We build wafer processing machines and need a wafer transport robot on a linear track to carry single wafers between process stations.
The host machine already contains the robot's controller and motor drivers.

1. Volume is 60 a year. Unit cost is at most US$12,000, with at most US$3,000 of tooling in total.
2. Carry 150 and 200 mm wafers to SEMI M1, touched from below only. Payload is 0.5 kg. Report whether a wafer is held.
3. Stations lie up to 300 mm apart along the track. Enter each in a straight line, with the wafer's centre reaching 320 mm from the robot's turning axis.
4. The transfer plane is 345 mm above the mounting face; work 10 mm below and above it. Stations hold wafers by ledges or rim pins at the sides and front, with 50 mm clear underneath.
5. Face any direction within 270 degrees. Move 300 mm along the track and half a turn within 1.5 s.
6. Repeat a placement within 0.2 mm.
7. Drawn in and turning with a wafer, stay within 210 mm of the turning axis.
8. Fixed housing: at most 230 mm wide and 820 mm long without plugs. Overall height is at most 400 mm, mass at most 22 kg.
9. Mount on six M6 threads in two rows 127 mm apart, at 0, 220 and 370 mm along each row.
10. Supply: 48 V, 240 W in total, with 24 V and 5 V for controls, and vacuum of -50 kPa through a 4 mm tube.
11. Clean room, ISO class 5 at the wafer.
12. On an emergency stop, keep the height and keep hold of the wafer.

The maker is a machine builder with its own machining and assembly. It has the usual outside suppliers for castings, mouldings, sheet metal, turned parts, printing, finishing, electronics and motion components.

---

**What the moves demand**

I plan 3 m/s² along the track. A 300 mm move at 500 mm/s takes 300/500 + 0.5/3 = 0.77 s. Half a turn at 200 deg/s with 0.2 s ramps takes 1.1 s, and both run together. Together they accelerate the wafer at up to 4.8 m/s², or 2.4 N on 0.5 kg, and I hold the reach to the same figure. At full reach the payload alone tips the shoulder with 0.5 x 9.81 x 0.356 = 1.75 N m. With the arm's estimated weight the total is about 3.8 N m.

**1. A folding arm that keeps its rubbing parts enclosed**

A straight slide would fit the 210 mm circle, but its guide and open slot would lie at wafer height. Two links with rotary joints need only narrow ring gaps. Both links are 150 mm, so the wrist folds over the shoulder. Swinging 65 degrees puts the wrist 2 x 150 x sin 65° = 272 mm out and the wafer's centre 84 mm further, at 356 mm. Folded, the elbow's nose sweeps 187 mm and a 200 mm wafer 184 mm.

**2. One motor for three arm joints**

Motors at elbow and wrist would add two servos, two reducers and their cables to the moving arm. I avoid their cost and weight. Instead, a 44-tooth pulley on the turret drives 22 teeth at the elbow, and a 24-tooth post drives 48 teeth at the wrist. The elbow turns twice as far as the shoulder, backward, and the wrist turns half of that back. The hand therefore travels in a straight line without changing heading.

The lower belt is HTD 5M, 12 wide, with a working pull of 216 N. At the 35 mm pitch radius that is 7.5 N m. Rated turn torque pulls 5.4/0.035 = 154 N. The gears can peak above the belt's limit, so both drivers are limited to 7.5 N m.

**3. Turn and reach on one axis**

- Turn: a 30 W motor, a 20:36 belt and a 50:1 hollow strain wave unit give 3000 x 6/(1.8 x 50) = 200 deg/s and 5.4 N m rated. The folded arm needs under 1 N m.
- Reach: a second 30 W motor under the column drives a 50:1 cup gear rated at 3.5 N m. Its shaft rises through the hollow turn gear. I estimate 2.1 N m in motion.
- The reach motor stands on the column, so it also runs when the robot turns.
- Six M2 screws of class 12.9 clamp the flexspline to the shaft by friction. Two diamond pins back them up in a crash.

**4. The column stands beside the drive**

A central column would need a slot directly over screw and rails, closed by a rubbing strip. I put the column 99 mm to the side, in a lane at the cover's edge, so the cover roofs the drive. The price is a tipping load. Two size 15 rails, 76 mm apart, with four blocks take it: (50 x 0.099 + 3.8)/0.076 = 115 N a rail, against some 4 kN rated per block.

**5. Ball screws for track and lift**

A toothed belt costs less along the track, but its stretch would count against the 0.2 mm. A linear motor costs more. A 12 x 10 screw at 3000 rpm gives 500 mm/s. With about 9.6 mm root and 548 mm length, fixed at one end and supported at the other, its safe speed is 15.1 x 10⁷ x 9.6/548² = 4,800 rpm, a fifth under the critical speed. An 8 mm screw with 6.6 mm root would be safe to 3,300, which leaves little in hand. The 100 W motor gives 0.32 x 2π/0.010 = 201 N, about 170 N after losses. About 7.5 kg at 3 m/s² needs 23 N.

An air cylinder for the lift would need compressed air, which the host does not supply. An 8 x 2 screw with a 50 W motor gives about 400 N against some 50 N of weight. That weight turns the screw back with 50 x 0.002/2π = 0.016 N m, and the brake holds 0.16.

**6. Three points under the wafer**

Two round-topped pins 108 mm apart and a 22 mm vacuum pad carry either wafer 9.5 mm above the hand. The pad's 19 mm recess holds with 0.05 N/mm² x 284 mm² = 14 N. At an assumed friction of 0.2 that resists 2.8 N, against the 2.4 N needed. But the load's centre lies 50 mm beyond the pad, so sideways moves also twist it: 2.4 x 50 = 120 N mm at 0.5 kg. The pad's rim resists about 2.8 x 10 = 28 N mm, and the pins, under 4.1 N of weight, 0.2 x 4.1 x 81 = 66. A 200 mm wafer, at 0.053 kg, twists with only 13. For 0.5 kg I slow the moves to 2.2 m/s² in all (1 m/s² along the track, 180 deg/s with 0.3 s ramps). That gives 55 N mm and takes 1.3 s. A pressure switch in the valve reports the wafer. The upper link's underside is 34 mm below the wafer's. With the hand 10 mm under the transfer plane it therefore needs 44 of the 50 mm available.

**7. Air and cables across four moving axes**

Cables and vacuum tube cross the track in an energy chain of 28 mm bend radius. A rotary air joint would cost more than a coil for less than one turn, so five turns of 3.2 mm tube wind inside the skirt between radii 40.5 and 48.5 mm. An outside loop then feeds the elbow, and bent pipes lead the tube round the elbow and wrist joints. Five unlike sockets prevent wrong plugging.

**Making 60 a year without tools**

- Die-casting or moulding tools would exceed the tooling budget, so the shapes suit general machines.
- Tray, cover and screen: 304 sheet, 1.5 mm, laser cut and bent. Corners stay open, so nothing is welded.
- Track base, carriage, column, links and hand: milled 6061. Pockets have rounded inside corners, and lids close the links into boxes.
- Turret, shafts and elbow post: turned 303. Turn, shoulder and wrist pulleys: turned 6061 with milled teeth. Motor pulleys are bought.
- Coil cup: turned acetal. Vacuum pipes: bent 304 capillary.
- Bought: four servo motors with absolute encoders, two strain wave gears, ball screws, rails, bearings, belts, sensors, valve and energy chain.

**Assembly and service**

1. Build the track on its base: rails, blocks, carriage, screw, drive plate with its motor, belt, then the far end plate. Set it into the tray.
2. Build the lift on its post, then fit the junction board.
3. Build the column aside with both gears, motors and the coil. Bolt it to the lift slide.
4. Fit turret and skirt, then the lower link with its belt and idler. Set belt tension before closing the lid; a window under the link allows gauging.
5. Fit the upper link and its belt, then tube, lid and hand.
6. Lay the chain, cables and tube, slide the cover in under the skirt and add the screen.

The upper belt can be changed with the wrist still in its bearings. Turn and reach are zeroed against their stops.

**Check against the brief**

1. Cost: not costed; parts must be priced against US$12,000 and fixtures against US$3,000 before release. Shared arm drive, sheet parts and the absence of dedicated tools serve it. Volume: suits these processes.
2. Wafers and wafer report: met, as pins and pad lie within 61 mm of the centre and a 150 mm wafer covers 75. Payload: met by calculation with the slower moves; grip friction is to be tested.
3. Spacing: met, about 384 mm between limit switches for 300. Reach: met, 356 mm in a straight line for 320.
4. Plane: met. The wafer's underside travels from 333 to 360 mm between limits, for 335 to 355. Clearance: met, 44 mm used.
5. Direction: met for turning, 330 degrees for 270. The end screen blocks reaching out over the socket end; if the buyer has a station there, the screen must be lowered. Time: met by calculation, 1.1 s with a wafer and 1.3 s with 0.5 kg.
6. Repeatability: to be tested. The shoulder bearings' centres are only 9 mm apart, so 3.8 N m loads each with up to 420 N, and droop needs measuring. Lost motion in the gears must be worked out too: 0.03 degree makes 0.2 mm at full reach.
7. Turning circle: met, 187 of 210 mm.
8. Housing: met, 205 x 732 of 230 x 820 mm. Height: met, 363 of 400 mm with a wafer at the top of the lift. Mass: estimated at 18 to 20 kg, to be weighed.
9. Mounting: met, six 6.6 mm holes in rows 127 mm apart, at 0, 220 and 370 mm.
10. Supply: motor ratings of 210 W plus 27 W of controls make 237 W. Motor losses come on top, so the drivers need a common cap that keeps the sum under 240 W, and the real cycle is to be tested. Vacuum connection: met, a 4 mm union.
11. Cleanliness: to be tested. The seals are gaps, and metal touches the wafer's back; unless the buyer allows this, pins and pad need PEEK tips. In a backward reach with the lift down, the outside loop may brush the cover, so it needs a holder, which isn't in the model yet.
12. Stop: met for height by the brake, and for the wafer by calculation, provided that the host's stop circuit cuts the power late, which the buyer has yet to confirm. Suction stays on, but track, turn and reach have no brakes and without power may coast into their bumpers: at 500 mm/s a 10 mm bumper stops the carriage with at least 0.5²/(2 x 0.010) = 12.5 m/s², or 6.3 N on 0.5 kg, and pad and pins hold only 2.8 + 0.8 = 3.6 N. The drivers therefore first brake all axes at the ramps of the move under way, of which the longest takes 0.5/1 = 0.5 s. The lift's brake is released to close after 0.6 s, and the 48 V goes off after 0.7 s. With 0.5 kg this braking takes 0.5 x 2.2 = 1.1 N of the 3.6 N, and 55 N mm of the 28 + 66 = 94 that resist twisting. Whether the wafer then stays in place is to be tested. If the 48 V itself fails, the three axes still coast and the wafer may slip; this stays open until the host buffers the 48 V for those 0.7 s.

Two further limits remain. The pins and cross bar keep this hand out of close-pitch cassettes and off centre chucks. A crash can slip the flexspline joint by up to 0.9 degree, after which the reach must be zeroed again. The motor's encoder doesn't show the slip, so the controller must demand this.

design.py (build123d, millimetres) builds the pieces and their assembly, and ends with product, the parts list, where each made piece names the folder of its shop programs. Its other words: bodies: what moves as one, the first standing still; joins: how the copies of a body hold; joints: a tree, each at 0 in the pose drawn; stops: copies that meet at the end of a range; couples: gears, screws, belts and cables; cables: drawn only; order: each copy with the way it comes from, and how far; show: about six seconds of the product at work; part_of: the larger machine; yearly: how many are made in a year; spec: the ratings, loads, sizes and flows of such a product; turn: leaves its place by turning; drives: what moves each axis; tools: tool points with their payload; unit: two parts of one bought reducer or screw; tolerances: datums, sizes and fits that matter, by piece. Part 1 of 4:

FILE: design.py
"""Wafer transport robot on a linear track: track, lift, turn and a belt-coupled two-link reach."""
import math
from collections import namedtuple

from build123d import *


# ---------------------------------------------------------------- pose and travel
COLUMN_X, COLUMN_Y = -78, 190  # the turn axis
TRACK_ENDS = (112, 512)  # the column's y at the two stops
LIFT_RANGE = (-2, 28)
TURN, TURN_RANGE = 2, (-140, 190)  # the hand's heading from +x
FOLD, REACH_SWING = 3, 65  # the shoulder stands FOLD behind the folded position
LINK = 150  # shoulder to elbow, and elbow to wrist

# ---------------------------------------------------------------- tray and covers
TRAY_W, TRAY_H, TRAY_T = 180, 37, 1.5
TRAY_L = 720
SEAM = 0.2  # gap at the corners of folded boxes
EAR_Y, EAR_W, EAR_H = 20, 18, 48  # the ear on the tray's left wall
TIE_Y, TIE_Z, TIE_BOLT_Y, TIE_BOLT_Z = (10, 27), (33, 79), 16, 42
TIE_SLOTS = [(12, 64.5, 3, 11), (12, 56, 3, 6), (17, 50, 3, 26), (22, 66.5, 3, 7), (22, 56, 3, 6)]  # y, z, width, height
COVER_X, COVER_Y, COVER_TOP, COVER_T = (-71.5, 103.5), 9.5, 203, 1.5
COVER_SKIRT_Z, COVER_END_Z = 5.5, 32  # lower edges of the right wall and the end face
COVER_NOTCH = (75.5, 40.5)  # the end face clears the tray's right wall
COVER_LANE = (-36.5, 76, 596)  # right edge and ends of the column's lane
LIP_Z, LIP_RELIEF = 188, 3  # a lip along the lane keeps a hand's weight off the lift's pulleys
END_SCREW = (-8.5, 42)
END_SLOT = [(4.5, 40), (13.5, 35), (18, COVER_END_Z)]  # width and height: the slot under the end screw flares to lead the cover on
SCREEN_X, SCREEN_Y, SCREEN_TOP, SCREEN_FOOT = (-78, 110), 706, 359, 17  # 7 beyond the folded elbow at the far stop
SCREEN_SCREW_X, SCREEN_SCREW_Y = (16, -60), 697
CLINCH_HOLE, CLINCH_SHANK, CLINCH_BODY = 4.2, 0.9, (6.3, 1.5)  # self-clinching nut M3
SOCKET_Z, UNION_X = 20.5, -77
Shell = namedtuple("Shell", "d front flange flange_t back cups inside nut")  # GX aviation sockets
GX12, GX16, GX20 = Shell(12, 9.5, 15, 2, 6.5, 3.5, 9.6, 14), Shell(16, 11.5, 19, 2.5, 7.5, 4.5, 13.2, 18), Shell(20, 13, 24, 2.5, 8.5, 5, 17, 23)
Socket = namedtuple("Socket", "x shell pins amps grams")
SOCKETS = {  # no two are alike, so that each plug fits only its own
    "Motor socket": Socket(-50, GX20, 10, 5, 15), "Encoder socket": Socket(-18, GX20, 12, 5, 15), "Socket": Socket(11, GX16, 8, 5, 9),
    "Sensor socket": Socket(36, GX12, 5, 3, 5), "Track socket": Socket(66, GX20, 4, 10, 15)}

# ---------------------------------------------------------------- track
TRACK_X, SCREW_Z = 21, 27  # the ball screw's axis
BASE_Y, BASE_H, BASE_FLOOR = (56, 604), 28, 6
BASE_LEDGES, BASE_HALF, TROUGH_HALF, SHOULDER_H = (-77, 65), 49, 25, 2
RAIL_GAUGE, RAIL_L, RAIL_HOLES = 76, 540, 13
RAIL_W, RAIL_H, RAIL_PITCH, RAIL_SINK = 15, 10, 40, 4.5  # miniature profile rail, size 15
BLOCK_W, BLOCK_H, BLOCK_L, BLOCK_STEEL, BLOCK_GAP, BLOCK_HOLES = 32, 16, 42.1, 26.7, 4, (20, 25)
LEDGE_X, STUD_Y, HOST_Y = (-49, 78), (124, 310, 570), (170, 390, 540)
DRIVE_T, DRIVE_TOP, DRIVE_RIGHT, DRIVE_ARM_Z, DRIVE_WEB = 20, 112, 82, 33, 6
SIDE_X, SIDE_TOP, SIDE_SCREW_Z = (-83, -71), 105, (44, 96.5)
END_T, END_WING_Z = 12, 170
PLATE_SCREWS = [(x, z) for x in (-37, 37) for z in (9, 20)]
MOTOR_BELT_C, TRACK_BELT_ANGLE, TENSION = 66, 60, 2  # axes of a 192 belt on two 20-tooth pulleys; the motors' slots
TRACK_CAP, LIFT_CAP, CAP_T = (32, 23, 19), (28, 19, 12.6), 3  # side, hole pitch, bore
NIP = 0.6  # the bearings stand this far out of their seat, so that the cap clamps the outer rings of the narrowest pair to ISO 492
BUFFER_D, BUFFER_H, BUFFER_STUD, TRACK_BUFFER = 12, 10, 6, (TRACK_X - 14, 51)
TRACK_SENSOR_Y = (80, 110, 474)
LEAD_D, LEAD_CLIP_D, LEAD_CLIP_Y, LEAD_CLIP_Z = 2.5, 5.3, (150, 270, 390, 510, 590), 26  # the sensors' leads are clipped to the base's left wall
TRACK_POWER_D, POWER_D, ENCODER_D = 6, 3.7, 3.4  # the last two are high-flex cables; in the chain they bend at 7.5 diameters or more
WALL_TIE_Y, WALL_TIE_Z, WALL_TIE_SLOT = (70, 195, 320, 445, 570), 17, (3.5, 1.6)  # the track motor's two cables are tied to the tray's right wall
RISER_CLIP_D, RISER_CLIP_Y, RISER_CLIP_Z = 9.5, 39.5, (63, 87)  # and rise in clips on the drive plate's edge, beyond the carriage's stroke
CHAIN_X, CHAIN_Y, CHAIN_R, CHAIN_LINKS, CHAIN_PITCH = -72.5, 333, 28, 16, 20  # the energy chain's lane, fixed end and bend
CHAIN_OUT, CHAIN_IN, BRACKET_L, BRACKET_FLOOR, BRACKET_HOLES = (27, 12), (20, 10), 24, 3, 12
ANCHOR_X, ANCHOR_T, ANCHOR_HOLES = (-55, -45), 5, 14  # its foot on the ledge

# ---------------------------------------------------------------- carriage and lift (y from the column)
CARRIAGE_X, CARRIAGE_Y, CARRIAGE_T = (-40, 76), (-46, 82), 10
BLOCK_Y = (-23, 57)
CABLE_ARM_X, CABLE_ARM_Y = -87, 30
NUT_BLOCK_Y, NUT_BLOCK_W, NUT_BLOCK_BELOW = (5, 25), 44, 16
TRACK_FLAG_Y, FLAG_T, FLAG_HOLES, FLAG_BLADE = -35, 1, 12, 10
POST_X, POST_Y, POST_TOP, POST_NECK = (4, 19), (-22, 82), 190, 18
POST_WINDOW = (30, 85, 30, 22)  # y, z, width, height
POST_SCREW_Y, POST_DOWEL_Y, HEAD_SCREW_Y = (-12, 42, 68), (8, 55), (30, 66)
LIFT_RAIL_L, LIFT_RAIL_Z, LIFT_BLOCK_Z, RAIL_DOWEL_Z = 132, 122, (83, 126), (72, 172)
SLIDE_X, SLIDE_HALF, SLIDE_Z, SLIDE_ARM_Y, SLIDE_ARM_Z = (-34, -12), 17, (67.5, 142), 68, (100, 122)
LIFT_SCREW_Y, LIFT_BUFFER_Y = 48, (5, 27.5)
HEAD_X, HEAD_Y, HEAD_Z, HEAD_T, HEAD_WEB = (-37, 68), (22, 74), 160, 12, 5
LIFT_FLAG_X, LIFT_SENSOR_Z = -29, (105.5, 142.5)  # the limits trip 1.5 before the stops
BOARD_SIZE, BOARD_CORNER, BOARD_HOLES, BOARD_T, BOARD_Y, BOARD_Z, STANDOFF_L = (46, 70), 2, (32, 58), 1.6, -2, 153, 6
BOARD_PLUGS = {"trunk": (0, -21.5), "valve": (11, -11), "brake": (-12, -11), "lift low": (12, 0), "lift high": (12, 10), "turn home": (12, 20)}  # centres of the headers
PLUG_H = 10
VALVE_X, VALVE_Y, VALVE_SIZE, VALVE_HOLES, VALVE_FOOT = -17, 51, (12, 36, 24), 43, 3
TABLE_T, TABLE_LEFT, TABLE_FLOOR, TABLE_DOWELS, PLUG_WASHER = 14, -24, 6, 15, (8, 4.1, 0.8)

# ---------------------------------------------------------------- column (x, y from the turn axis)
COLUMN_SIDES, COLUMN_HALF, COLUMN_Z = (-27, 37), 30, (156, 215)
SHELF_RIGHT, SHELF_END, SHELF_Z, SHELF_T, TURN_MOTOR_Y = 22, 78, (185, 203.5), 3, 53.4  # the motor's shaft reaches through the whole belt
TURN_SET_AT = (0, 90)  # its pulley has no hub: two set screws lie under the teeth, the first on the flat
TURN_MOTOR_SLOT, TURN_MOTOR_ROOM = (-4, 0.5), (17.5, 17, 15)  # its travel toward the gear and away; its pocket beside, before and behind it
BELT_ROOM_D, BELT_ROOM_HALF, BELT_ROOM_Z, BELT_LID_T = 44, 19, 190.5, 3
HARNESS_T, HARNESS_Y, HARNESS_Z, HARNESS_H, HARNESS_W = 7.5, -10, 166, 18, 22
HARNESS_NOSE = (10, 2.5, 5.5)  # width, length and thickness of the stub under the block
HARNESS_GROOVE = (6.6, 3.7)  # width and depth: it squeezes the 4 tube
SPLINE_D, SPLINE_W, SPLINE_PCD, SPLINE_Z, CUP_L, CUP_ROOM = 40, 5, 35, 158.5, 17.2, 30  # strain wave cup set 11
CUP_PD, CUP_BOSS, CUP_BOSS_T, CUP_BORE, CUP_PCD, CUP_WASHER_T, GENERATOR_L = 27.94, 17.5, 2.35, 7, 12.5, 1.5, 8.6
GENERATOR_HUB, GENERATOR_SET_Z, GENERATOR_SET_AT = 12.5, 6.8, (0, 90)  # the first set screw bears on the motor's flat
GENERATOR_WASHER = (8, 2.7, 0.8)  # DIN 9021: an end screw clamps the generator between it and a spacer on the shoulder of the motor's shaft
REACH_BEARING_Z, REACH_SHAFT_D = 183.5, 11.5
TAPER, TAPER_Z, TAPER_DRAW = 1 / 5, (290.8, 295.4), 0.3  # one M5 draws the reach shaft into the drive hub, which then holds 14 N m without play
DRIVE_HUB_D, DRIVE_HUB_Z, DRIVE_HUB_BOSS, DRIVE_HUB_PCD = 44, 294, 22, 34
UNIT_Z, UNIT_D, UNIT_FLANGE, UNIT_FLANGE_T, UNIT_PCD, UNIT_BELOW = 243, 54, 74, 7, 64, 26  # strain wave hollow unit 14
UNIT_OUT_Z, UNIT_OUT_D, UNIT_OUT_PCD, UNIT_IN_Z, UNIT_IN_D, UNIT_IN_PCD, UNIT_BORE = 19, 45, 34, -32.5, 27, 20.5, 14
HOUSING_BORE, TURN_PULLEY_Z, TURN_PULLEY_WEB, UNIT_OUT_PILOT = 36, 191.5, 4, (23, 1)
STOP_AT, STOP_W, STOP_FOOT, STOP_SEAT, STOP_LUG = 22.5, 9.4, 5, 2, (7, 10)  # the turn's stop block spans two of the gear's screws
STOP_SLEEVE, STOP_PIN_L, REACH_PIN_L = (7, 3.9, 4), 12, 10  # urethane on both stop pins
REACH_STOP_R, REACH_STOP_DEPTH, REACH_OVERRUN = 24.5, 4, 3  # the reach's pin runs in an arc in the turret

# ---------------------------------------------------------------- turret and skirt
SKIRT_D, SKIRT_Z, SKIRT_T, SKIRT_GAP, SKIRT_PLATE_T = 126, (215.5, 270.5), 1, 0.4, 3
SKIRT_SCREW_ANGLE, SKIRT_SCREW_Z = 4, (222.5, 234.5)
SKIRT_FLAG = (5.5, 7.5, 2.6, 12)  # width, its length under the screw, the tip's width and length
TURN_SENSOR_AT = 100  # in the 30 degrees that the outside loop never sweeps
SEAM_BAR_W, SEAM_BAR_IN, SEAM_BAR_Z, SEAM_BAR_SCREW = 18, 54, 218, (5, 57.8)
TURRET_D, TURRET_PCD, NECK_PCD = 72, 64, 19.5
HUB_D, HUB_Z, HUB_SPIGOT, HUB_PCD = 56, 268.3, 41, 49
SHOULDER_BEARING_Z, NECK_TOP, SHOULDER_WEB_Z = (270, 279), 287.3, 290.3
ARM_NIP = 0.5  # shoulder pulley and wrist cap stay this far off the ends of their shafts, so that they clamp the inner rings

# ---------------------------------------------------------------- arm
ELBOW_HALF, ELBOW_NOSE, ELBOW_CORNER, SHOULDER_R, WRIST_R = 26, 36.5, 13, 45, 28.5
LOWER_Z, LOWER_KEEL_Z, LOWER_SEAM_Z, LOWER_TOP, KEEL_FROM = 279, 275.5, 292, 299, 74
LOWER_FLOOR_Z, LOWER_ROOM, LOWER_LID_ROOM_Z, LID_DOWELS = 282.5, (37, 19.8), 296.5, 82
LOWER_LID_SCREWS = [(x, s * y) for x, y in ((-29, 29), (20, 39), (100, 30), (176, 17)) for s in (1, -1)]
UNDER_T, UNDER_TO, UNDER_NOTCH, UNDER_SCREWS = 3, 151, 20, [(x, s * y) for x, y in ((86, 30), (141, 24)) for s in (1, -1)]
UNDER_WINDOW = ((102, 132), (-21.5, -6.5))
UPPER_Z, UPPER_TOP = 300, 319
NOSE_NOTCH, NOSE_NOTCH_Y = (5, 0.8), (-5, 5)  # width and depth of the notches by which the lid is lifted
UPPER_FLOOR_Z, UPPER_LID_T, UPPER_RIM, UPPER_ROOM, PILLAR_X, PILLAR_D = 302.5, 2.5, 1.5, (22, 26.3), (62, 110), 7
UPPER_LID_SCREWS = [(-26.5, 16), (-26.5, -16), *[(x, 0) for x in PILLAR_X]]
TUBE_SHELF_Z, TUBE_SHELF_T, TUBE_SHELF_BOSS = 312.5, 0.5, 5  # the vacuum tube lies on it in one layer, with 1 of play under the lid
TUBE_SHELF_SCREWS, TUBE_SHELF_RESTS = [(46, 17), (106, 19)], [(30, 0), (116, -11)]  # the screws stand outside the tube's lane
SLEEVE_Z, SLEEVE_FLANGE, SLEEVE_SPIGOT, SLEEVE_PCD, ELBOW_BEARING_Z = 283.6, 42, 25, 36.6, (284, 297)
POST_FOOT_Z, POST_FLATS, POST_FLATS_Z, POST_HEAD_Z = 271, 10.4, 281, (303.7, 311.5)
POST_KEY_FIT, POST_KEY_HELD, POST_KEY_LEAD_IN = 0.03, 0.01, 1.1  # the flats' play in their slot, 0.15 degree at the hand; how closely each face is milled
WRIST_BOSS_D, WRIST_BEARING_Z, WRIST_HEAD_D, WRIST_HEAD_Z, WRIST_PCD = 32, (302, 307), 30, 313, 24
WRIST_TEETH_Z = (303.7, 310.7)  # the wrist pulley guides its belt on both edges
WRIST_FLANGE_D, WRIST_FLANGE_SEAT, WRIST_FLANGE_T = 47, 40, 1.4  # the belt, 2.4 thick, goes in by the 2.8 between flange and wall
IDLERS = {"lower": (86, 9.9, 281), "upper": (84, 14, 303.7)}  # x and y in the link, the seat's height
IDLER_BOSS_D, ECCENTRIC, ECCENTRIC_L, ECCENTRIC_FLANGE, ECCENTRIC_FLATS = 6.2, 2.2, 8.3, (12.8, 2.2), 11  # sets the upper belt's path by 0.7 either way
LOWER_ECCENTRIC_FOOT, LOWER_ECCENTRIC_SLOT = (18, 1), (2, 1.5)  # the same throw sets the lower belt's by 1.8
TURN_TEETH, SHOULDER_TEETH, SLEEVE_TEETH, MOTOR_TEETH = 36, 44, 22, 20
POST_TEETH, WRIST_TEETH = 24, 48  # an even count on the post times the hand alike either way round in its slot
SLEEVE_PHASE, WRIST_PHASE = 4.8, -1.1  # their first grooves: each belt's straight run is whole pitches when the arm is in line
Profile = namedtuple("Profile", "name pitch back land groove depth tooth")  # ISO 13050; tooth: the belt's half widths by depth
HTD3 = Profile("HTD 3M", 3, 0.8, 0.38, 2, 1.28, [(0.95, 0), (0.45, 1.1)])
HTD5 = Profile("HTD 5M", 5, 1.17, 0.57, 3.2, 2.16, [(1.55, 0), (1.4, 1.1), (0.9, 1.75), (0.3, 2.05)])
TURN_FACE, LOWER_FACE, LOWER_BELT_W = 9.8, 12.5, 12  # the lower belt's working pull of 216 N is 7.5 N m at the shoulder pulley
PULLEY_HUB, PULLEY_FLANGE, PULLEY_FACE = (14, 7.5), (23, 1.2), 10.3

# ---------------------------------------------------------------- hand (x from the wrist to the tips)
HAND_Z, HAND_T = 319.8, 4.5
HAND_TIP, HAND_WIDE, HAND_HEEL = (99, 59), (26, 72), (-30, 24)  # x and half width
HAND_NOTCH, BAR_W, BAR_T = (125, 54), 14, 2.5  # the notch's centre and radius
PIN_D, PIN_H, PIN_AT = 8.4, 9.5, (94, 54)
# A 200 or 150 wafer to SEMI M1 lies on the two pins and the vacuum pad alone, clear of the plate; ledges or rim pins take it beside and before the hand
WAFER_X, PAD_X, PAD_D, PAD_RIM, PAD_RECESS, PAD_BORE, PAD_SPIGOT = 84, 34, 22, 1.5, 0.3, 2, (4, 1.8)
CHANNEL_W, CHANNEL_DEPTH, BACKPLATE_W, BACKPLATE_T = 3.2, 2.5, 9, 1

# ---------------------------------------------------------------- vacuum line
COIL_CUP_D, COIL_CUP_WALL, COIL_CUP_Z, COIL_FLOOR_Z, COIL_COLLAR_D = 106, 1.5, (225, 260), (233, 235), 79  # the vacuum coil stands in this cup
COIL_SCREW_Z, COIL_SLOT = 229, (42.8, 108, 22, 4.6)  # the tube's way through its floor: radius, middle, half angle, width
COIL_R, COIL_TURNS = 43.5, 5  # heat-set PA12 tube 3.2 x 2; it closes to 40.5 and opens to 48.5 at the ends of the turn
COIL_FOOT_AT, COIL_FOOT_RISE, COIL_HEAD_AT, COIL_TAIL = 150, 15, 75, (57.5, 15)  # its clips: on the cup, under the skirt plate, and there outside the cup
Pipe = namedtuple("Pipe", "d r end legs")  # a capillary that starts along x and bends toward y; each leg is a straight, a turn about it, and a bend
PIPE_WALL, PIPE_PLAY = 0.3, 0.05  # each pipe is glued into its hole, and the tubes are pushed over its free ends
SKIRT_PIPE, SKIRT_PIPE_FOOT = Pipe(2.4, 4, 5, [(24, 0, 90), (8.5, 120, 90)]), (14.5, -57.5)  # anchors the outside loop, clear of the skirt's rim and the belt lid
ELBOW_PIPE, ELBOW_PIPE_AIM = Pipe(2, 3, 4, [(8, 0, 90), (4, 90, 135)]), -30  # these two lead the upper link's tube off round its joints
WRIST_PIPE, WRIST_PIPE_FOOT, PIPE_Z = Pipe(2, 3, 4, [(6.5, 0, 110)]), 9, 314.8

# ---------------------------------------------------------------- standard and bought parts
PITCH = {2: 0.4, 2.5: 0.45, 3: 0.5, 4: 0.7, 5: 0.8, 6: 1, 8: 1.25}
CLEARANCE = {2: 2.4, 2.5: 2.9, 3: 3.4, 4: 4.5, 5: 5.5, 6: 6.6, 8: 9}
COUNTERBORE = {2.5: 5, 3: 6, 4: 8, 5: 10}
KEY = {2: 1.5, 2.5: 2, 3: 2.5, 4: 3, 5: 4, 8: 6}
CAP_HEAD = {2: 3.8, 2.5: 4.5, 3: 5.5, 4: 7, 5: 8.5, 8: 13}
PAN_HEAD, BUTTON_HEAD = {2: (4, 1.6), 3: (5.6, 2.4), 4: (8, 3.1)}, {3: (5.7, 1.65)}
CAP, SUNK, PAN, BUTTON, SET = "ISO4762", "ISO10642", "ISO7045", "ISO7380", "ISO4026"
BEARINGS = {  # bore, outside, width, name, grams
    "Track": (10, 22, 6, "angular contact bearing 7900, 10 x 22 x 6", 9), "Tail": (8, 22, 7, "ball bearing 608ZZ, 8 x 22 x 7", 12),
    "Lift": (6, 15, 5, "angular contact bearing 719/6, 6 x 15 x 5", 4), "Reach": (12, 21, 5, "sealed ball bearing 6801-2RS, 12 x 21 x 5", 6),
    "Shoulder": (25, 37, 7, "angular contact bearing 7805, 25 x 37 x 7", 21), "Elbow": (12, 21, 5, "ball bearing 6801ZZ, 12 x 21 x 5", 6),
    "Wrist": (20, 27, 4, "ball bearing 6704ZZ, 20 x 27 x 4", 5), "Idler": (10, 15, 4, "ball bearing 6700ZZ, 10 x 15 x 4", 1.9),
    "Lower idler": (15, 28, 7, "ball bearing 6902ZZ, 15 x 28 x 7", 16)}
Motor = namedtuple("Motor", "side length pilot shaft shaft_l pcd screw name grams shoulder end_thread", defaults=(None, None))
MOTORS = {
    "Track": Motor(40, 69, 30, 8, 25, 46, 4, "AC servo motor 100 W, 48 V, 0.32 N m, 3000 rpm, with battery-less multi-turn absolute encoder", 400),
    "Lift": Motor(40, 97, 30, 8, 25, 46, 4, "AC servo motor 50 W, 48 V, 0.16 N m, 3000 rpm, with battery-less multi-turn absolute encoder and 24 V brake 0.16 N m", 600),
    "Arm": Motor(25, 68, 20, 5, 16, 28, 3, "AC servo motor 30 W, 48 V, 0.096 N m, 3000 rpm, with battery-less multi-turn absolute encoder, shaft seal and tapped shaft end", 160,
                 shoulder=(6, 3), end_thread=(2.5, 4.5))}  # diameter and height of the seal's land; size and depth of the thread
BallScrew = namedtuple("BallScrew", "d lead thread journal seat lock drive nut_d nut_l flange flange_t flats pcd hole angles")
TRACK_SCREW = BallScrew(12, 10, BASE_Y[1] - BASE_Y[0], 10, 12, 8, 8, 24, 40, 40, 10, 30, 32, 4, (45, 135, 225, 315))
LIFT_SCREW = BallScrew(8, 2, 60, 6, 10, 5, 5, 14, 16, 27, 4, 18, 21, 3, (30, 150, 210, 330))
SHAFT_FLAT, DRIVE_END = 0.5, 15
SENSOR_HOLES, SENSOR_FOOT, SENSOR_H = 18, 2, 9
FITTING_AXIS, FITTING_L = 6, 13
TUBE_D, CLIP_T, CLIP_W, CLIP_TAB = 3.2, 1, 6, 4.9  # a P-clip's tab reaches from its screw to its eye
FITTING_PORT, TIE_X, TIE_STRAP, TIE_HEAD = 6.5, 10.5, (2.5, 1), (4.5, 3.5)  # the tie on the elbow fitting
DIAMOND_LAND, DIAMOND_W = 0.7, 2  # the cup dowels' heads: width of each land, and across the relief
DOWEL_FIT = 0.02  # a dowel's hole is reamed this much under where it is pressed in, and over where it slips
CUP_DOWEL_FIT = 0.1  # the flexspline's are this much over, so that both pins go in wherever its pilot sets it

# ---------------------------------------------------------------- places
X, Y, Z, MX, MY, MZ = (1, 0, 0), (0, 1, 0), (0, 0, 1), (-1, 0, 0), (0, -1, 0), (0, 0, -1)


def facing(x, y, z, way):
    return Location(Plane((x, y, z), z_dir=way))


def up(z):
    return Pos(0, 0, z)


def spun(angle):
    return Rot(0, 0, angle)


def polar(r, angle):
    return r * math.cos(math.radians(angle)), r * math.sin(math.radians(angle))


def ring(d, count, start=0):
    return [polar(d / 2, start + 360 * k / count) for k in range(count)]


def grid(a, b):
    return [(i * a / 2, j * b / 2) for i in (-1, 1) for j in (-1, 1)]


def mid(pair):
    return (pair[0] + pair[1]) / 2


def span(pair):
    return pair[1] - pair[0]


def on(frame, points, z, way=Z):
    return [frame * facing(x, y, z, way) for x, y in points]


def hung(x, y, z, way):
    """On an upright wall, with its own x downward."""
    return Location(Plane((x, y, z), x_dir=MZ, z_dir=way))


def eye(d):
    """The middle of a P-clip's eye, from the foot of its screw."""
    return CLIP_TAB + d / 2, 0, CLIP_T + d / 2


FRONT, SIDE, FLIP = Location(Plane.XZ), Location(Plane.YZ), Rot(180, 0, 0)  # z toward -y; z toward +x; upside down
BASE_TOP, LEDGE_Z = TRAY_T + BASE_H, TRAY_T + BASE_FLOOR
CARRIAGE_Z = BASE_TOP + BLOCK_H
DECK_Z = CARRIAGE_Z + CARRIAGE_T
TABLE_Z = COLUMN_Z[0] - TABLE_T
FLANGE_Z = SKIRT_Z[1] - SKIRT_PLATE_T
RAIL_X = (TRACK_X - RAIL_GAUGE / 2, TRACK_X + RAIL_GAUGE / 2)
CAR = Pos(0, COLUMN_Y, 0)
AXIS = Pos(COLUMN_X, COLUMN_Y, 0)
TURRET = AXIS * spun(TURN)
LOWER = TURRET * spun(-90 - FOLD)
ELBOW = LOWER * Pos(LINK, 0, 0)
UPPER = ELBOW * spun(180 + 2 * FOLD)
WRIST = UPPER * Pos(LINK, 0, 0) * spun(-90 - FOLD)

TRAY_AT = Location()
COVER_AT = up(COVER_TOP - COVER_T)
SCREEN_AT = Pos(0, SCREEN_Y, COVER_TOP)
TIE_AT = Pos(-TRAY_W / 2 - TRAY_T, TIE_Y[0], TIE_Z[0]) * SIDE
BASE_AT = Pos(TRACK_X, BASE_Y[0], TRAY_T)
DRIVE_AT = Pos(TRACK_X, BASE_Y[0], SCREW_Z) * FRONT
TRACK_SCREW_AT = DRIVE_AT * up(-NIP)
TAIL_AT = facing(TRACK_X, BASE_Y[1] + NIP, SCREW_Z, Y)
END_AT = Pos(TRACK_X, BASE_Y[1] + END_T, SCREW_Z) * FRONT
SIDE_AT = Pos(SIDE_X[0], BASE_Y[0] - DRIVE_T, TRAY_T) * SIDE
TRACK_BELT_AT = DRIVE_AT * up(DRIVE_T + 2) * spun(TRACK_BELT_ANGLE)
TRACK_MOTOR_XY = polar(MOTOR_BELT_C, TRACK_BELT_ANGLE)
TRACK_MOTOR_AT = DRIVE_AT * Pos(*TRACK_MOTOR_XY, DRIVE_T - DRIVE_WEB)
TRACK_NUT_AT = CAR * Pos(TRACK_X, NUT_BLOCK_Y[1], SCREW_Z) * FRONT
CARRIAGE_AT = CAR * Pos(TRACK_X, 0, CARRIAGE_Z)
POST_AT = CAR * Pos(POST_X[0], 0, DECK_Z) * SIDE
SLIDE_AT = CAR * Pos(SLIDE_X[0], 0, SLIDE_Z[0]) * SIDE
HEAD_AT = CAR * Pos(mid(SLIDE_X), LIFT_SCREW_Y, HEAD_Z)
LIFT_SCREW_AT = HEAD_AT * up(HEAD_T + NIP - LIFT_SCREW.seat)
LIFT_NUT_AT = CAR * Pos(mid(SLIDE_X), LIFT_SCREW_Y, SLIDE_ARM_Z[1]) * spun(90) * FLIP
LIFT_MOTOR_AT = HEAD_AT * Pos(MOTOR_BELT_C, 0, HEAD_T - HEAD_WEB)
LIFT_BELT_AT = HEAD_AT * up(HEAD_T + LIFT_SCREW.lock + 1)
LIFT_RAIL_AT = Location(Plane((POST_X[0], COLUMN_Y, LIFT_RAIL_Z), x_dir=Z, z_dir=MX))
BOARD_AT = CAR * Pos(POST_X[1] + STANDOFF_L, BOARD_Y, BOARD_Z) * SIDE
VALVE_AT = CAR * Pos(VALVE_X, VALVE_Y, DECK_Z)
TRACK_FLAG_AT = Location(Plane((CARRIAGE_X[0], COLUMN_Y + TRACK_FLAG_Y, DECK_Z - CARRIAGE_T / 2), x_dir=MZ, z_dir=MX))
LIFT_FLAG_AT = Location(Plane((LIFT_FLAG_X, COLUMN_Y + SLIDE_ARM_Y, mid(SLIDE_ARM_Z)), x_dir=X, z_dir=Y))
CHAIN_Z = TRAY_T + CHAIN_OUT[1] / 2  # the middle of its lower run
BRACKET_BACK = CHAIN_IN[1] / 2 + BRACKET_FLOOR  # from there to a bracket's screwed face
BRACKET_AT = [Pos(CHAIN_X, CHAIN_Y, CHAIN_Z) * Rot(0, 180, 0), CAR * Pos(CHAIN_X, CABLE_ARM_Y - BRACKET_L / 2, DECK_Z + BRACKET_BACK)]
ANCHOR_AT = Pos(0, CHAIN_Y + BRACKET_L / 2, CHAIN_Z + BRACKET_BACK)
TABLE_AT = AXIS * up(TABLE_Z)
COLUMN_AT = AXIS * up(COLUMN_Z[0])
HARNESS_AT = AXIS * Pos(COLUMN_SIDES[0] - HARNESS_T, HARNESS_Y, HARNESS_Z) * SIDE
BELT_LID_AT = AXIS * up(SHELF_Z[1])
SPLINE_AT = AXIS * up(SPLINE_Z) * spun(15) * FLIP
CUP_AT = AXIS * up(SPLINE_Z) * FLIP
FLEXSPLINE_AT = LOWER * up(SPLINE_Z) * FLIP
GENERATOR_AT = CUP_AT * spun(180)
GENERATOR_SPACER_AT, GENERATOR_WASHER_AT = TABLE_AT * up(MOTORS["Arm"].shoulder[1]), AXIS * up(SPLINE_Z)
GENERATOR_SPACER = (MOTORS["Arm"].shaft + 2, MOTORS["Arm"].shaft + 0.1, SPLINE_Z - GENERATOR_L - GENERATOR_SPACER_AT.position.Z)  # sets the generator level with the teeth
PLUG_WALLS = (-TABLE_LEFT, COLUMN_HALF)  # the table's sides, where the ways for the generator's key come out
PLUG_AT = [GENERATOR_AT * spun(a) * facing(wall, 0, GENERATOR_SET_Z, X) for a, wall in zip(GENERATOR_SET_AT, PLUG_WALLS)]
REACH_SHAFT_AT = LOWER * up(SPLINE_Z + CUP_L)
CUP_WASHER_AT = REACH_SHAFT_AT * up(-CUP_BOSS_T - CUP_WASHER_T)
TURN_MOTOR_AT = AXIS * Pos(0, TURN_MOTOR_Y, SHELF_Z[0]) * spun(-45)  # its screws stand beside the belt, where the key reaches them
UNIT_AT = AXIS * up(UNIT_Z)
HOUSING_AT = AXIS * up(COLUMN_Z[1])
COIL_CUP_AT = AXIS * up(COIL_CUP_Z[0])
COLLAR_AT = [AXIS * spun(COIL_FOOT_AT + 120 * k) * hung(COIL_COLLAR_D / 2, 0, COIL_SCREW_Z, X) for k in range(3)]
TURN_PULLEY_AT = AXIS * up(TURN_PULLEY_Z) * spun(90)
PULLEY_MID = PULLEY_FLANGE[1] + PULLEY_FACE / 2
BELT_MID = PULLEY_HUB[1] + PULLEY_MID
MOTOR_PULLEY_AT = {
    "Track": TRACK_BELT_AT * Pos(MOTOR_BELT_C, 0, 0), "Lift": LIFT_BELT_AT * Pos(MOTOR_BELT_C, 0, 0),
    "Turn": TURN_PULLEY_AT * Pos(TURN_MOTOR_Y, 0, TURN_FACE / 2 - PULLEY_MID)}
TRACK_PULLEY_AT, LIFT_PULLEY_AT = TRACK_BELT_AT * spun(90), LIFT_BELT_AT * spun(90)
TURRET_AT = TURRET * up(UNIT_Z + UNIT_OUT_Z)
STOP_BLOCK_AT = UNIT_AT * up(UNIT_FLANGE_T) * spun(STOP_AT)
STOP_SCREWS = [polar(UNIT_PCD / 2, a) for a in (-STOP_AT, STOP_AT)]
STOP_PIN_XY = polar(TURRET_PCD / 2, 180 + STOP_AT - mid(TURN_RANGE) - TURN)
STOP_PIN_AT = TURRET * Pos(*STOP_PIN_XY, FLANGE_Z - STOP_PIN_L)
REACH_PIN_AT = LOWER * Pos(0, REACH_STOP_R, FLANGE_Z - REACH_STOP_DEPTH + 0.3)
SKIRT_PLATE_AT = TURRET * up(FLANGE_Z)
HALVES = [TURRET * spun(a) for a in (0, 180)]
SKIRT_AT = [half * up(SKIRT_Z[0]) for half in HALVES]
SEAM_BAR_AT = [half * up(SEAM_BAR_Z) for half in HALVES]
SKIRT_PIPE_AT = TURRET * Location(Plane((*SKIRT_PIPE_FOOT, mid(SKIRT_SCREW_Z)), x_dir=MX, z_dir=MY))
TUBE_CLIP_AT = [COLLAR_AT[0] * spun(-COIL_FOOT_RISE), TURRET * spun(COIL_HEAD_AT) * Pos(COIL_R + eye(TUBE_D)[0], 0, FLANGE_Z) * spun(180) * FLIP,
                TURRET * spun(COIL_TAIL[1]) * Pos(COIL_TAIL[0] - eye(TUBE_D)[0], 0, FLANGE_Z) * FLIP]
LEAD_CLIP_AT = [hung(TRACK_X - BASE_HALF, y, LEAD_CLIP_Z, MX) for y in LEAD_CLIP_Y]
RISER_CLIP_AT = [Location(Plane((DRIVE_RIGHT, RISER_CLIP_Y, z), x_dir=Y, z_dir=X)) for z in RISER_CLIP_Z]
WALL_TIE_AT = [Location(Plane((TRAY_W / 2 - TRAY_T, y, WALL_TIE_Z), x_dir=MX, z_dir=Y)) for y in WALL_TIE_Y]
HUB_AT = LOWER * up(LOWER_Z)
SHOULDER_PULLEY_Z = SHOULDER_BEARING_Z[1] + BEARINGS["Shoulder"][2]
SHOULDER_PULLEY_AT = TURRET * up(SHOULDER_PULLEY_Z)
LOWER_AT, LOWER_LID_AT, UNDER_AT = LOWER * up(LOWER_Z), LOWER * up(LOWER_SEAM_Z), LOWER * up(LOWER_KEEL_Z - UNDER_T)
DRIVE_HUB_AT = LOWER * up(TAPER_Z[0])
SLEEVE_AT, ELBOW_POST_AT = UPPER * up(SLEEVE_Z), ELBOW * up(POST_FOOT_Z)
UPPER_AT, UPPER_LID_AT = UPPER * up(UPPER_Z), UPPER * up(UPPER_TOP - UPPER_LID_T)
TUBE_SHELF_AT = UPPER * up(TUBE_SHELF_Z)
WRIST_SHAFT_AT, WRIST_CAP_AT, HAND_AT = WRIST * up(WRIST_HEAD_Z), WRIST * up(WRIST_BEARING_Z[0]), WRIST * up(HAND_Z)
WRIST_DOWEL_XY, HAND_DOWEL_XY = (polar(WRIST_PCD / 2 + 0.5, a) for a in (270, 180))
PAD_AT = HAND_AT * Pos(PAD_X, 0, HAND_T)
IDLER_AT = {"lower": LOWER * Pos(*IDLERS["lower"]), "upper": UPPER * Pos(*IDLERS["upper"])}
FITTING_AT = ELBOW * up(POST_FOOT_Z) * spun(-90) * FLIP
ELBOW_PIPE_AT = ELBOW * spun(ELBOW_PIPE_AIM) * Location(Plane((0, 0, PIPE_Z - ELBOW_PIPE.r - ELBOW_PIPE.legs[0][0]), x_dir=Z, z_dir=Y))
WRIST_PIPE_AT = WRIST * spun(90) * Pos(WRIST_PIPE_FOOT, 0, PIPE_Z) * FLIP
PINS = [(PIN_AT[0], s * PIN_AT[1]) for s in (-1, 1)]
SENSOR_AT = [
    *[Pos(CARRIAGE_X[0] - FLAG_T / 2, y, LEDGE_Z) for y in TRACK_SENSOR_Y],
    *[Location(Plane((POST_X[0], COLUMN_Y + SLIDE_ARM_Y + FLAG_T / 2, z), x_dir=Y, z_dir=MX)) for z in LIFT_SENSOR_Z],
    BELT_LID_AT * spun(TURN_SENSOR_AT) * Pos(SKIRT_D / 2 + FLAG_T / 2, 0, BELT_LID_T)]
BUFFER_AT = [
    facing(TRACK_BUFFER[0], BASE_Y[0], TRACK_BUFFER[1], Y), facing(TRACK_BUFFER[0], BASE_Y[1], TRACK_BUFFER[1], MY),
    CAR * facing(mid(SLIDE_X), LIFT_BUFFER_Y[0], DECK_Z, Z), CAR * facing(mid(SLIDE_X), LIFT_BUFFER_Y[1], HEAD_Z, MZ)]
RAIL_AT = [Pos(x, mid(BASE_Y), BASE_TOP) * spun(90) for x in RAIL_X]
BLOCK_AT = [Pos(x, COLUMN_Y + y, BASE_TOP) * spun(90) for x in RAIL_X for y in BLOCK_Y]
LIFT_BLOCK_AT = [LIFT_RAIL_AT * Pos(z - LIFT_RAIL_Z, 0, 0) for z in LIFT_BLOCK_Z]
STUDS, HOST_HOLES = ([(x, y) for x in LEDGE_X for y in ys] for ys in (STUD_Y, HOST_Y))
SOCKET_AT = {name: facing(socket.x, TRAY_L - TRAY_T, SOCKET_Z, Y) for name, socket in SOCKETS.items()}
UNION_AT = facing(UNION_X, TRAY_L - TRAY_T, SOCKET_Z, Y)
END_POST_L = BASE_Y[0] - DRIVE_T - COVER_Y - COVER_T
END_POST_AT = facing(END_SCREW[0], BASE_Y[0] - DRIVE_T, END_SCREW[1], MY)
STANDOFF_AT = on(BOARD_AT, grid(*BOARD_HOLES), -STANDOFF_L)
BEARING_AT = {  # each with the bodies of its inner and outer ring
    "Track": [(TRACK_SCREW_AT * up(k * BEARINGS["Track"][2]), "track screw", "frame") for k in (0, 1)],
    "Tail": [(TAIL_AT, "track screw", "frame")],
    "Lift": [(LIFT_SCREW_AT * up(k * BEARINGS["Lift"][2]), "lift screw", "carriage") for k in (0, 1)],
    "Reach": [(AXIS * up(REACH_BEARING_Z), "lower link", "column")],
    "Shoulder": [(AXIS * up(z), "turret", "lower link") for z in SHOULDER_BEARING_Z],
    "Elbow": [(ELBOW * up(z), "lower link", "upper link") for z in ELBOW_BEARING_Z],
    "Wrist": [(WRIST * up(z), "hand", "upper link") for z in WRIST_BEARING_Z],
    "Lower idler": [(IDLER_AT["lower"] * up(LOWER_ECCENTRIC_FOOT[1] + k * BEARINGS["Lower idler"][2]), "lower link", f"lower idler {k + 1}") for k in (0, 1)],
    "Idler": [(IDLER_AT["upper"] * up(ECCENTRIC_L - k * BEARINGS["Idler"][2]), "upper link", f"upper idler {k}") for k in (1, 2)]}


def rail_holes(count):
    return [((k - (count - 1) / 2) * RAIL_PITCH, 0) for k in range(count)]


def motor_holes(motor):
    return ring(motor.pcd, 2, 45)


def nut_holes(screw):
    return [polar(screw.pcd / 2, a) for a in screw.angles]


def round_skirt(half, side, z, r):
    return half * spun(-90 + side * SKIRT_SCREW_ANGLE) * hung(r, 0, z, X)


def set_screw(hub, shaft_d, z, length):
    return hub * facing(shaft_d / 2 - SHAFT_FLAT + length, 0, z, X)


def sensor_screws(sensors):
    return [p for sensor in sensors for p in on(sensor, ring(SENSOR_HOLES, 2), SENSOR_FOOT)]


def bracket_screws(bracket):
    return on(bracket * Pos(0, BRACKET_L / 2, 0), ring(BRACKET_HOLES, 2), -CHAIN_IN[1] / 2)


# Each row of screws places its holes in the pieces that it joins. grip: from under the head to the tapped face.
Row = namedtuple("Row", "kind d length grip body places")
SCREWS = {
    "Rail screw": Row(CAP, 3, 12, RAIL_H - RAIL_SINK, "frame", [p for r in RAIL_AT for p in on(r, rail_holes(RAIL_HOLES), RAIL_H - RAIL_SINK)]),
    "Drive plate screw": Row(CAP, 5, 30, DRIVE_T, "frame", [facing(TRACK_X + x, BASE_Y[0] - DRIVE_T, z, MY) for x, z in PLATE_SCREWS]),
    "End plate screw": Row(CAP, 5, 20, END_T, "frame", [facing(TRACK_X + x, BASE_Y[1] + END_T, z, Y) for x, z in PLATE_SCREWS]),
    "Side screw": Row(CAP, 8, 25, span(SIDE_X), "frame", [facing(SIDE_X[0], BASE_Y[0] - DRIVE_T / 2, z, MX) for z in SIDE_SCREW_Z]),
    "Track cap screw": Row(CAP, 3, 10, CAP_T + NIP, "frame", on(TRACK_SCREW_AT, grid(TRACK_CAP[1], TRACK_CAP[1]), -CAP_T, MZ)),
    "Track motor screw": Row(CAP, 4, 12, DRIVE_WEB, "frame", on(TRACK_MOTOR_AT, motor_holes(MOTORS["Track"]), DRIVE_WEB)),
    "Track sensor screw": Row(CAP, 3, 6, SENSOR_FOOT, "frame", sensor_screws(SENSOR_AT[:3])),
    "Lead clip screw": Row(PAN, 3, 8, 2 * CLIP_T, "frame", [place * up(2 * CLIP_T) for place in LEAD_CLIP_AT]),
    "Riser clip screw": Row(PAN, 3, 8, 2 * CLIP_T, "frame", [place * up(2 * CLIP_T) for place in RISER_CLIP_AT]),
    "Anchor screw": Row(CAP, 3, 16, ANCHOR_AT.position.Z + 3 - LEDGE_Z, "frame", on(ANCHOR_AT * Pos(mid(ANCHOR_X), 0, 0), ring(ANCHOR_HOLES, 2, 90), 3)),
    "Fixed bracket screw": Row(SUNK, 3, 8, BRACKET_FLOOR, "frame", bracket_screws(BRACKET_AT[0])),
    "Tie screw": Row(PAN, 4, 12, 2 * TRAY_T, "frame", [facing(-TRAY_W / 2 - TRAY_T, TIE_BOLT_Y, TIE_BOLT_Z, MX)]),
    "End screw": Row(CAP, 4, 8, COVER_T, "frame", [facing(END_SCREW[0], COVER_Y, END_SCREW[1], MY)]),
    "Cover screw": Row(PAN, 3, 8, COVER_T, "frame", [facing(x, BASE_Y[1] + END_T / 2, COVER_TOP, Z) for x in SCREEN_SCREW_X]),
    "Screen screw": Row(PAN, 3, 6, 2 * COVER_T, "frame", [facing(x, SCREEN_SCREW_Y, COVER_TOP + COVER_T, Z) for x in SCREEN_SCREW_X]),
    "Block screw": Row(CAP, 3, 10, 6.5, "carriage", [p for b in BLOCK_AT for p in on(b, grid(*BLOCK_HOLES), BLOCK_H + 6.5)]),
    "Nut block screw": Row(CAP, 4, 12, 5.5, "carriage", on(CARRIAGE_AT * Pos(0, mid(NUT_BLOCK_Y), 0), grid(36, 10), 5.5)),
    "Track nut screw": Row(CAP, 4, 20, TRACK_SCREW.flange_t, "carriage", on(TRACK_NUT_AT, nut_holes(TRACK_SCREW), -TRACK_SCREW.flange_t, MZ)),
    "Post screw": Row(CAP, 5, 12, 4.5, "carriage", on(CAR, [(mid(POST_X), y) for y in POST_SCREW_Y], DECK_Z - 4.5, MZ)),
    "Lift rail screw": Row(CAP, 3, 12, RAIL_H - RAIL_SINK, "carriage", on(LIFT_RAIL_AT, rail_holes(4), RAIL_H - RAIL_SINK)),
    "Head screw": Row(CAP, 5, 16, 6.5, "carriage", on(CAR, [(mid(POST_X), y) for y in HEAD_SCREW_Y], HEAD_Z + 6.5)),
    "Lift cap screw": Row(CAP, 3, 10, CAP_T + NIP, "carriage", on(LIFT_SCREW_AT, grid(LIFT_CAP[1], LIFT_CAP[1]), LIFT_SCREW.seat + CAP_T)),
    "Lift motor screw": Row(CAP, 4, 12, HEAD_WEB, "carriage", on(LIFT_MOTOR_AT, motor_holes(MOTORS["Lift"]), HEAD_WEB)),

    "Lift sensor screw": Row(CAP, 3, 8, SENSOR_FOOT, "carriage", sensor_screws(SENSOR_AT[3:5])),
    "Track flag screw": Row(PAN, 3, 6, FLAG_T, "carriage", on(TRACK_FLAG_AT, ring(FLAG_HOLES, 2, 90), FLAG_T)),
    "Moving bracket screw": Row(SUNK, 3, 10, BRACKET_FLOOR, "carriage", bracket_screws(BRACKET_AT[1])),
    "Valve screw": Row(CAP, 3, 8, VALVE_FOOT, "carriage", on(VALVE_AT, ring(VALVE_HOLES, 2, 90), VALVE_FOOT)),
    "Board screw": Row(PAN, 3, 5, BOARD_T, "carriage", on(BOARD_AT, grid(*BOARD_HOLES), BOARD_T)),
    "Slide screw": Row(CAP, 3, 25, span(SLIDE_X), "column", [p for b in LIFT_BLOCK_AT for p in on(b, grid(*BLOCK_HOLES), BLOCK_H + span(SLIDE_X))]),
    "Lift nut screw": Row(CAP, 3, 10, LIFT_SCREW.flange_t, "column", on(LIFT_NUT_AT, nut_holes(LIFT_SCREW), -LIFT_SCREW.flange_t, MZ)),
    "Lift flag screw": Row(PAN, 3, 6, FLAG_T, "column", on(LIFT_FLAG_AT, ring(FLAG_HOLES, 2, 90), FLAG_T)),
    "Table screw": Row(CAP, 4, 20, 9.5, "column", on(CAR * Pos(mid(SLIDE_X), 0, 0), grid(11, 11), TABLE_Z + 9.5)),
    "Column screw": Row(CAP, 4, 25, TABLE_T, "column", on(TABLE_AT * Pos(5.5, 0, 0), grid(45, 47), 0, MZ)),
    "Reach motor screw": Row(CAP, 3, 10, TABLE_FLOOR, "column", on(TABLE_AT, motor_holes(MOTORS["Arm"]), TABLE_FLOOR)),
    "Spline screw": Row(CAP, 2.5, 10, SPLINE_W, "column", on(SPLINE_AT, ring(SPLINE_PCD, 6), SPLINE_W)),
    "Plug screw": Row(PAN, 4, 5, PLUG_WASHER[2], "column", [place * up(PLUG_WASHER[2]) for place in PLUG_AT]),
    "Turn motor screw": Row(BUTTON, 3, 8, SHELF_T, "column", on(TURN_MOTOR_AT, motor_holes(MOTORS["Arm"]), SHELF_T)),
    "Unit screw": Row(CAP, 3, 12, UNIT_FLANGE_T, "column", on(UNIT_AT, ring(UNIT_PCD, 4)[1:], UNIT_FLANGE_T)),
    "Stop screw": Row(CAP, 3, 16, UNIT_FLANGE_T + STOP_SEAT, "column", on(STOP_BLOCK_AT, STOP_SCREWS[:1], STOP_SEAT)),
    "Long stop screw": Row(CAP, 3, 45, UNIT_Z + UNIT_FLANGE_T + STOP_SEAT - COLUMN_Z[1], "column", on(STOP_BLOCK_AT, STOP_SCREWS[1:], STOP_SEAT)),
    "Housing screw": Row(CAP, 3, 40, UNIT_Z + UNIT_FLANGE_T - COLUMN_Z[1], "column", on(UNIT_AT, ring(UNIT_PCD, 4, 45)[1:], UNIT_FLANGE_T)),
    "Belt lid screw": Row(SUNK, 3, 8, BELT_LID_T, "column", on(BELT_LID_AT, [(-22.5, 36), (17.5, SHELF_END - 4.5), (-22.5, SHELF_END - 4.5)], BELT_LID_T)),
    "Turn sensor screw": Row(PAN, 3, 5, SENSOR_FOOT, "column", sensor_screws(SENSOR_AT[5:])),
    "Harness screw": Row(CAP, 3, 10, 4, "column", on(HARNESS_AT, ring(14, 2), HARNESS_T - 4, MZ)),
    "Coil cup screw": Row(PAN, 3, 8, (COIL_COLLAR_D - UNIT_FLANGE) / 2, "column", COLLAR_AT[1:]),
    "Coil foot screw": Row(PAN, 3, 10, (COIL_COLLAR_D - UNIT_FLANGE) / 2 + 2 * CLIP_T, "column", [COLLAR_AT[0] * up(2 * CLIP_T)]),
    "Turn pulley screw": Row(CAP, 3, 8, TURN_PULLEY_WEB, "turn input", on(UNIT_AT, ring(UNIT_IN_PCD, 6), UNIT_IN_Z - TURN_PULLEY_WEB, MZ)),
    "Turret screw": Row(CAP, 3, 6, 2.3, "turret", on(TURRET_AT, ring(UNIT_OUT_PCD, 8), 2.3)),
    "Skirt plate screw": Row(SUNK, 3, 8, SKIRT_PLATE_T, "turret", on(TURRET, ring(TURRET_PCD, 4, 45), SKIRT_Z[1])),
    "Seam bar screw": Row(SUNK, 3, 8, SKIRT_PLATE_T, "turret", on(TURRET, grid(2 * SEAM_BAR_SCREW[0], 2 * SEAM_BAR_SCREW[1]), SKIRT_Z[1])),
    "Skirt screw": Row(PAN, 2, 6, SKIRT_T, "turret", [round_skirt(HALVES[k], s, SKIRT_SCREW_Z[j], SKIRT_D / 2) for k, j in ((0, 1), (1, 0), (1, 1)) for s in (-1, 1)]),
    "Skirt flag screw": Row(PAN, 2, 6, SKIRT_T + FLAG_T, "turret", [round_skirt(HALVES[0], s, SKIRT_SCREW_Z[0], SKIRT_D / 2 + FLAG_T) for s in (-1, 1)]),
    "Tube clip screw": Row(PAN, 3, 5, 2 * CLIP_T, "turret", [place * up(2 * CLIP_T) for place in TUBE_CLIP_AT[1:]]),
    "Shoulder pulley screw": Row(SUNK, 2.5, 10, SHOULDER_WEB_Z - NECK_TOP, "turret", on(TURRET, ring(NECK_PCD, 6), SHOULDER_WEB_Z)),
    "Generator end screw": Row(CAP, 2.5, 5, SPLINE_Z + GENERATOR_WASHER[2] - TABLE_Z - MOTORS["Arm"].shaft_l, "reach rotor", [GENERATOR_WASHER_AT * up(GENERATOR_WASHER[2])]),
    "Cup screw": Row(CAP, 2, 8, CUP_BOSS_T + CUP_WASHER_T, "lower link", on(CUP_WASHER_AT, ring(CUP_PCD, 6), 0, MZ)),
    "Hub screw": Row(SUNK, 3, 10, LOWER_FLOOR_Z - LOWER_Z, "lower link", on(LOWER, ring(HUB_PCD, 8, 22.5), LOWER_FLOOR_Z)),
    "Lower lid screw": Row(CAP, 3, 10, 3.8, "lower link", on(LOWER_LID_AT, LOWER_LID_SCREWS, 3.8)),
    "Reach shaft screw": Row(SUNK, 5, 12, LOWER_TOP - TAPER_Z[1], "lower link", [LOWER * up(LOWER_TOP)]),
    "Drive hub screw": Row(SUNK, 3, 8, LOWER_TOP - DRIVE_HUB_Z, "lower link", on(LOWER, ring(DRIVE_HUB_PCD, 6), LOWER_TOP)),
    "Underside screw": Row(SUNK, 3, 8, UNDER_T, "lower link", on(UNDER_AT, UNDER_SCREWS, 0, MZ)),
    "Lower idler screw": Row(SUNK, 5, 12, IDLERS["lower"][2] - LOWER_KEEL_Z, "lower link", on(IDLER_AT["lower"], [(ECCENTRIC, 0)], LOWER_KEEL_Z - IDLERS["lower"][2], MZ)),
    "Upper idler screw": Row(SUNK, 3, 14, ECCENTRIC_L + ECCENTRIC_FLANGE[1], "upper link", on(IDLER_AT["upper"], [(ECCENTRIC, 0)], ECCENTRIC_L + ECCENTRIC_FLANGE[1])),
    "Sleeve screw": Row(SUNK, 2.5, 6, UPPER_FLOOR_Z - UPPER_Z, "upper link", on(UPPER, ring(SLEEVE_PCD, 6, 30), UPPER_FLOOR_Z)),
    "Upper lid screw": Row(SUNK, 2.5, 8, UPPER_LID_T, "upper link", on(UPPER, UPPER_LID_SCREWS, UPPER_TOP)),
    "Shelf screw": Row(PAN, 2, 5, TUBE_SHELF_T, "upper link", on(TUBE_SHELF_AT, TUBE_SHELF_SCREWS, TUBE_SHELF_T)),
    "Wrist cap screw": Row(SUNK, 3, 8, 3.2 + ARM_NIP, "hand", [WRIST_CAP_AT * facing(0, 0, -1.7, MZ)]),
    "Hand screw": Row(CAP, 3, 10, HAND_T, "hand", on(HAND_AT, ring(WRIST_PCD, 4, 45), HAND_T)),
    "Guide pin screw": Row(SUNK, 2.5, 8, HAND_T, "hand", on(HAND_AT, PINS, 0, MZ)),
    "Track motor set screw": Row(SET, 3, 3, 0, "track rotor", [set_screw(MOTOR_PULLEY_AT["Track"], 8, PULLEY_HUB[1] / 2, 3)]),
    "Track pulley set screw": Row(SET, 3, 3, 0, "track screw", [set_screw(TRACK_PULLEY_AT, 8, PULLEY_HUB[1] / 2, 3)]),
    "Lift motor set screw": Row(SET, 3, 3, 0, "lift rotor", [set_screw(MOTOR_PULLEY_AT["Lift"], 8, PULLEY_HUB[1] / 2, 3)]),
    "Lift pulley set screw": Row(SET, 3, 4, 0, "lift screw", [set_screw(LIFT_PULLEY_AT, 5, PULLEY_HUB[1] / 2, 4)]),
    "Turn motor set screw": Row(SET, 3, 4, 0, "turn rotor", [set_screw(MOTOR_PULLEY_AT["Turn"] * spun(a), 5 + 2 * SHAFT_FLAT * bool(a), PULLEY_MID, 4) for a in TURN_SET_AT]),
    "Generator set screw": Row(SET, 2, 4, 0, "reach rotor", [set_screw(GENERATOR_AT * spun(a), 5 + 2 * SHAFT_FLAT * bool(a), GENERATOR_SET_Z, 4) for a in GENERATOR_SET_AT]),
}
# Each row of dowels is pressed into its host, under its places, and slips into the piece above them
Dowels = namedtuple("Dowels", "d length pressed host body places")
DOWELS = {
    "Post dowel": Dowels(3, 10, 5.5, "Carriage", "carriage", on(CAR, [(mid(POST_X), y) for y in POST_DOWEL_Y], DECK_Z)),
    "Rail dowel": Dowels(3, 8, 5, "Lift post", "carriage", [CAR * facing(POST_X[0], -RAIL_W / 2 - 1.5, z, MX) for z in RAIL_DOWEL_Z]),  # the lift rail lies against these
    "Table dowel": Dowels(3, 12, 6.5, "Lift slide", "column", on(CAR * Pos(mid(SLIDE_X), 0, 0), ring(TABLE_DOWELS, 2), TABLE_Z)),
    "Cup dowel": Dowels(2.5, 6, 3.7, "Reach shaft", "lower link", [REACH_SHAFT_AT * spun(a) * Pos(CUP_PCD / 2, 0, 0) * FLIP for a in (30, 210)]),
    "Lid dowel": Dowels(3, 10, 6, "Lower link", "lower link", on(LOWER_LID_AT, ring(LID_DOWELS, 2, 90), 0)),
    "Hand dowel": Dowels(2.5, 8, 4.2, "Wrist shaft", "hand", on(HAND_AT, [HAND_DOWEL_XY], 0)),
}

# ---------------------------------------------------------------- features
LOW, HIGH = (Align.CENTER, Align.CENTER, Align.MIN), (Align.CENTER, Align.CENTER, Align.MAX)
ADD, CUT = Mode.ADD, Mode.SUBTRACT
LEAD_IN = 0.4


def outline(points):
    """A polygon; a third number rounds that corner."""
    with BuildSketch(mode=Mode.PRIVATE) as sketch:
        with BuildLine():
            Polyline(*[p[:2] for p in points], close=True)
        make_face()
        for x, y, r in (p for p in points if len(p) == 3):
            fillet(sketch.vertices().sort_by_distance((x, y, 0))[0], r)
    return sketch.sketch


def oblong(xs, ys, r=0):
    return outline([(x, y, r) if r else (x, y) for x, y in ((xs[0], ys[0]), (xs[1], ys[0]), (xs[1], ys[1]), (xs[0], ys[1]))])


def slot(a, b, width):
    return band([(*a, width / 2), (*b, width / 2)])


def wraps(wheels):
    """For a band that runs anticlockwise round wheels (x, y, r; r < 0 presses on its back): its headings into and out of each."""
    out = [math.atan2(b[1] - a[1], b[0] - a[0]) - math.asin((b[2] - a[2]) / math.dist(a[:2], b[:2])) for a, b in zip(wheels, wheels[1:] + wheels[:1])]
    return [(a, a + math.copysign((b - a) * math.copysign(1, w[2]) % math.tau, w[2])) for a, b, w in zip(out[-1:] + out, out, wheels)]


def rim(wheel, heading, beyond=0):
    return wheel[0] + (wheel[2] + beyond) * math.sin(heading), wheel[1] - (wheel[2] + beyond) * math.cos(heading)


def band(wheels, beyond=0):
    """The face inside a band round the wheels: arcs and their tangents."""
    arcs = [[rim(w, h, beyond) for h in (a, (a + b) / 2, b)] for w, (a, b) in zip(wheels, wraps(wheels))]
    edges = [e for arc, after in zip(arcs, arcs[1:] + arcs[:1]) for e in (Edge.make_three_point_arc(*arc), Edge.make_line(arc[2], after[0]))]
    return Face(Wire(edges))


def prism(sketch, z0, z1, mode=ADD):
    extrude(up(z0) * sketch, amount=z1 - z0, dir=Z, mode=mode)


def rounds(d, z0, z1, points=((0, 0),), mode=ADD):
    with Locations(*[(x, y, z0) for x, y in points]):
        Cylinder(d / 2, z1 - z0, align=LOW, mode=mode)


def lead_in(d, z, way=Z, at=(0, 0)):
    with Locations(facing(*at, z, way)):
        Cone(d / 2 - 0.1, d / 2 + LEAD_IN, LEAD_IN + 0.1, align=HIGH, mode=CUT)


def turned(profile, base=0, mode=ADD):
    """Revolves a profile of (diameter, height); a third number chamfers that corner."""
    points = []
    for before, corner, after in zip(profile[-1:] + profile, profile, profile[1:] + profile[:1]):
        here = Vector(corner[0] / 2, corner[1] - base)
        points += [here + (Vector(p[0] / 2, p[1] - base) - here).normalized() * corner[2] for p in (before, after)] if len(corner) == 3 else [here]
    revolve(Plane.XZ * outline([(p.X, p.Y) for p in points]), axis=Axis.Z, mode=mode)


def local(at, places):
    return Locations(*[at.inverse() * p for p in places])


def clearance(name, at, sink=0, places=slice(None)):
    """Through holes for a row of screws, countersunk if they are, or counterbored by sink."""
    row = SCREWS[name]
    with local(at, row.places[places]):
        Cylinder(CLEARANCE[row.d] / 2, row.grip, align=HIGH, mode=CUT)
        if row.kind == SUNK:
            Cone(row.d / 2, 1.12 * row.d, 0.62 * row.d, align=HIGH, mode=CUT)
        if sink:
            Cylinder(COUNTERBORE[row.d] / 2, sink, align=LOW, mode=CUT)


def thread(d, depth, through=False):
    """A tapped hole under each place; a blind one is drilled two pitches deeper."""
    Cylinder(d / 2, depth, align=HIGH, mode=CUT)
    if not through:
        Cylinder((d - PITCH[d]) / 2, depth + 2 * PITCH[d], align=HIGH, mode=CUT)
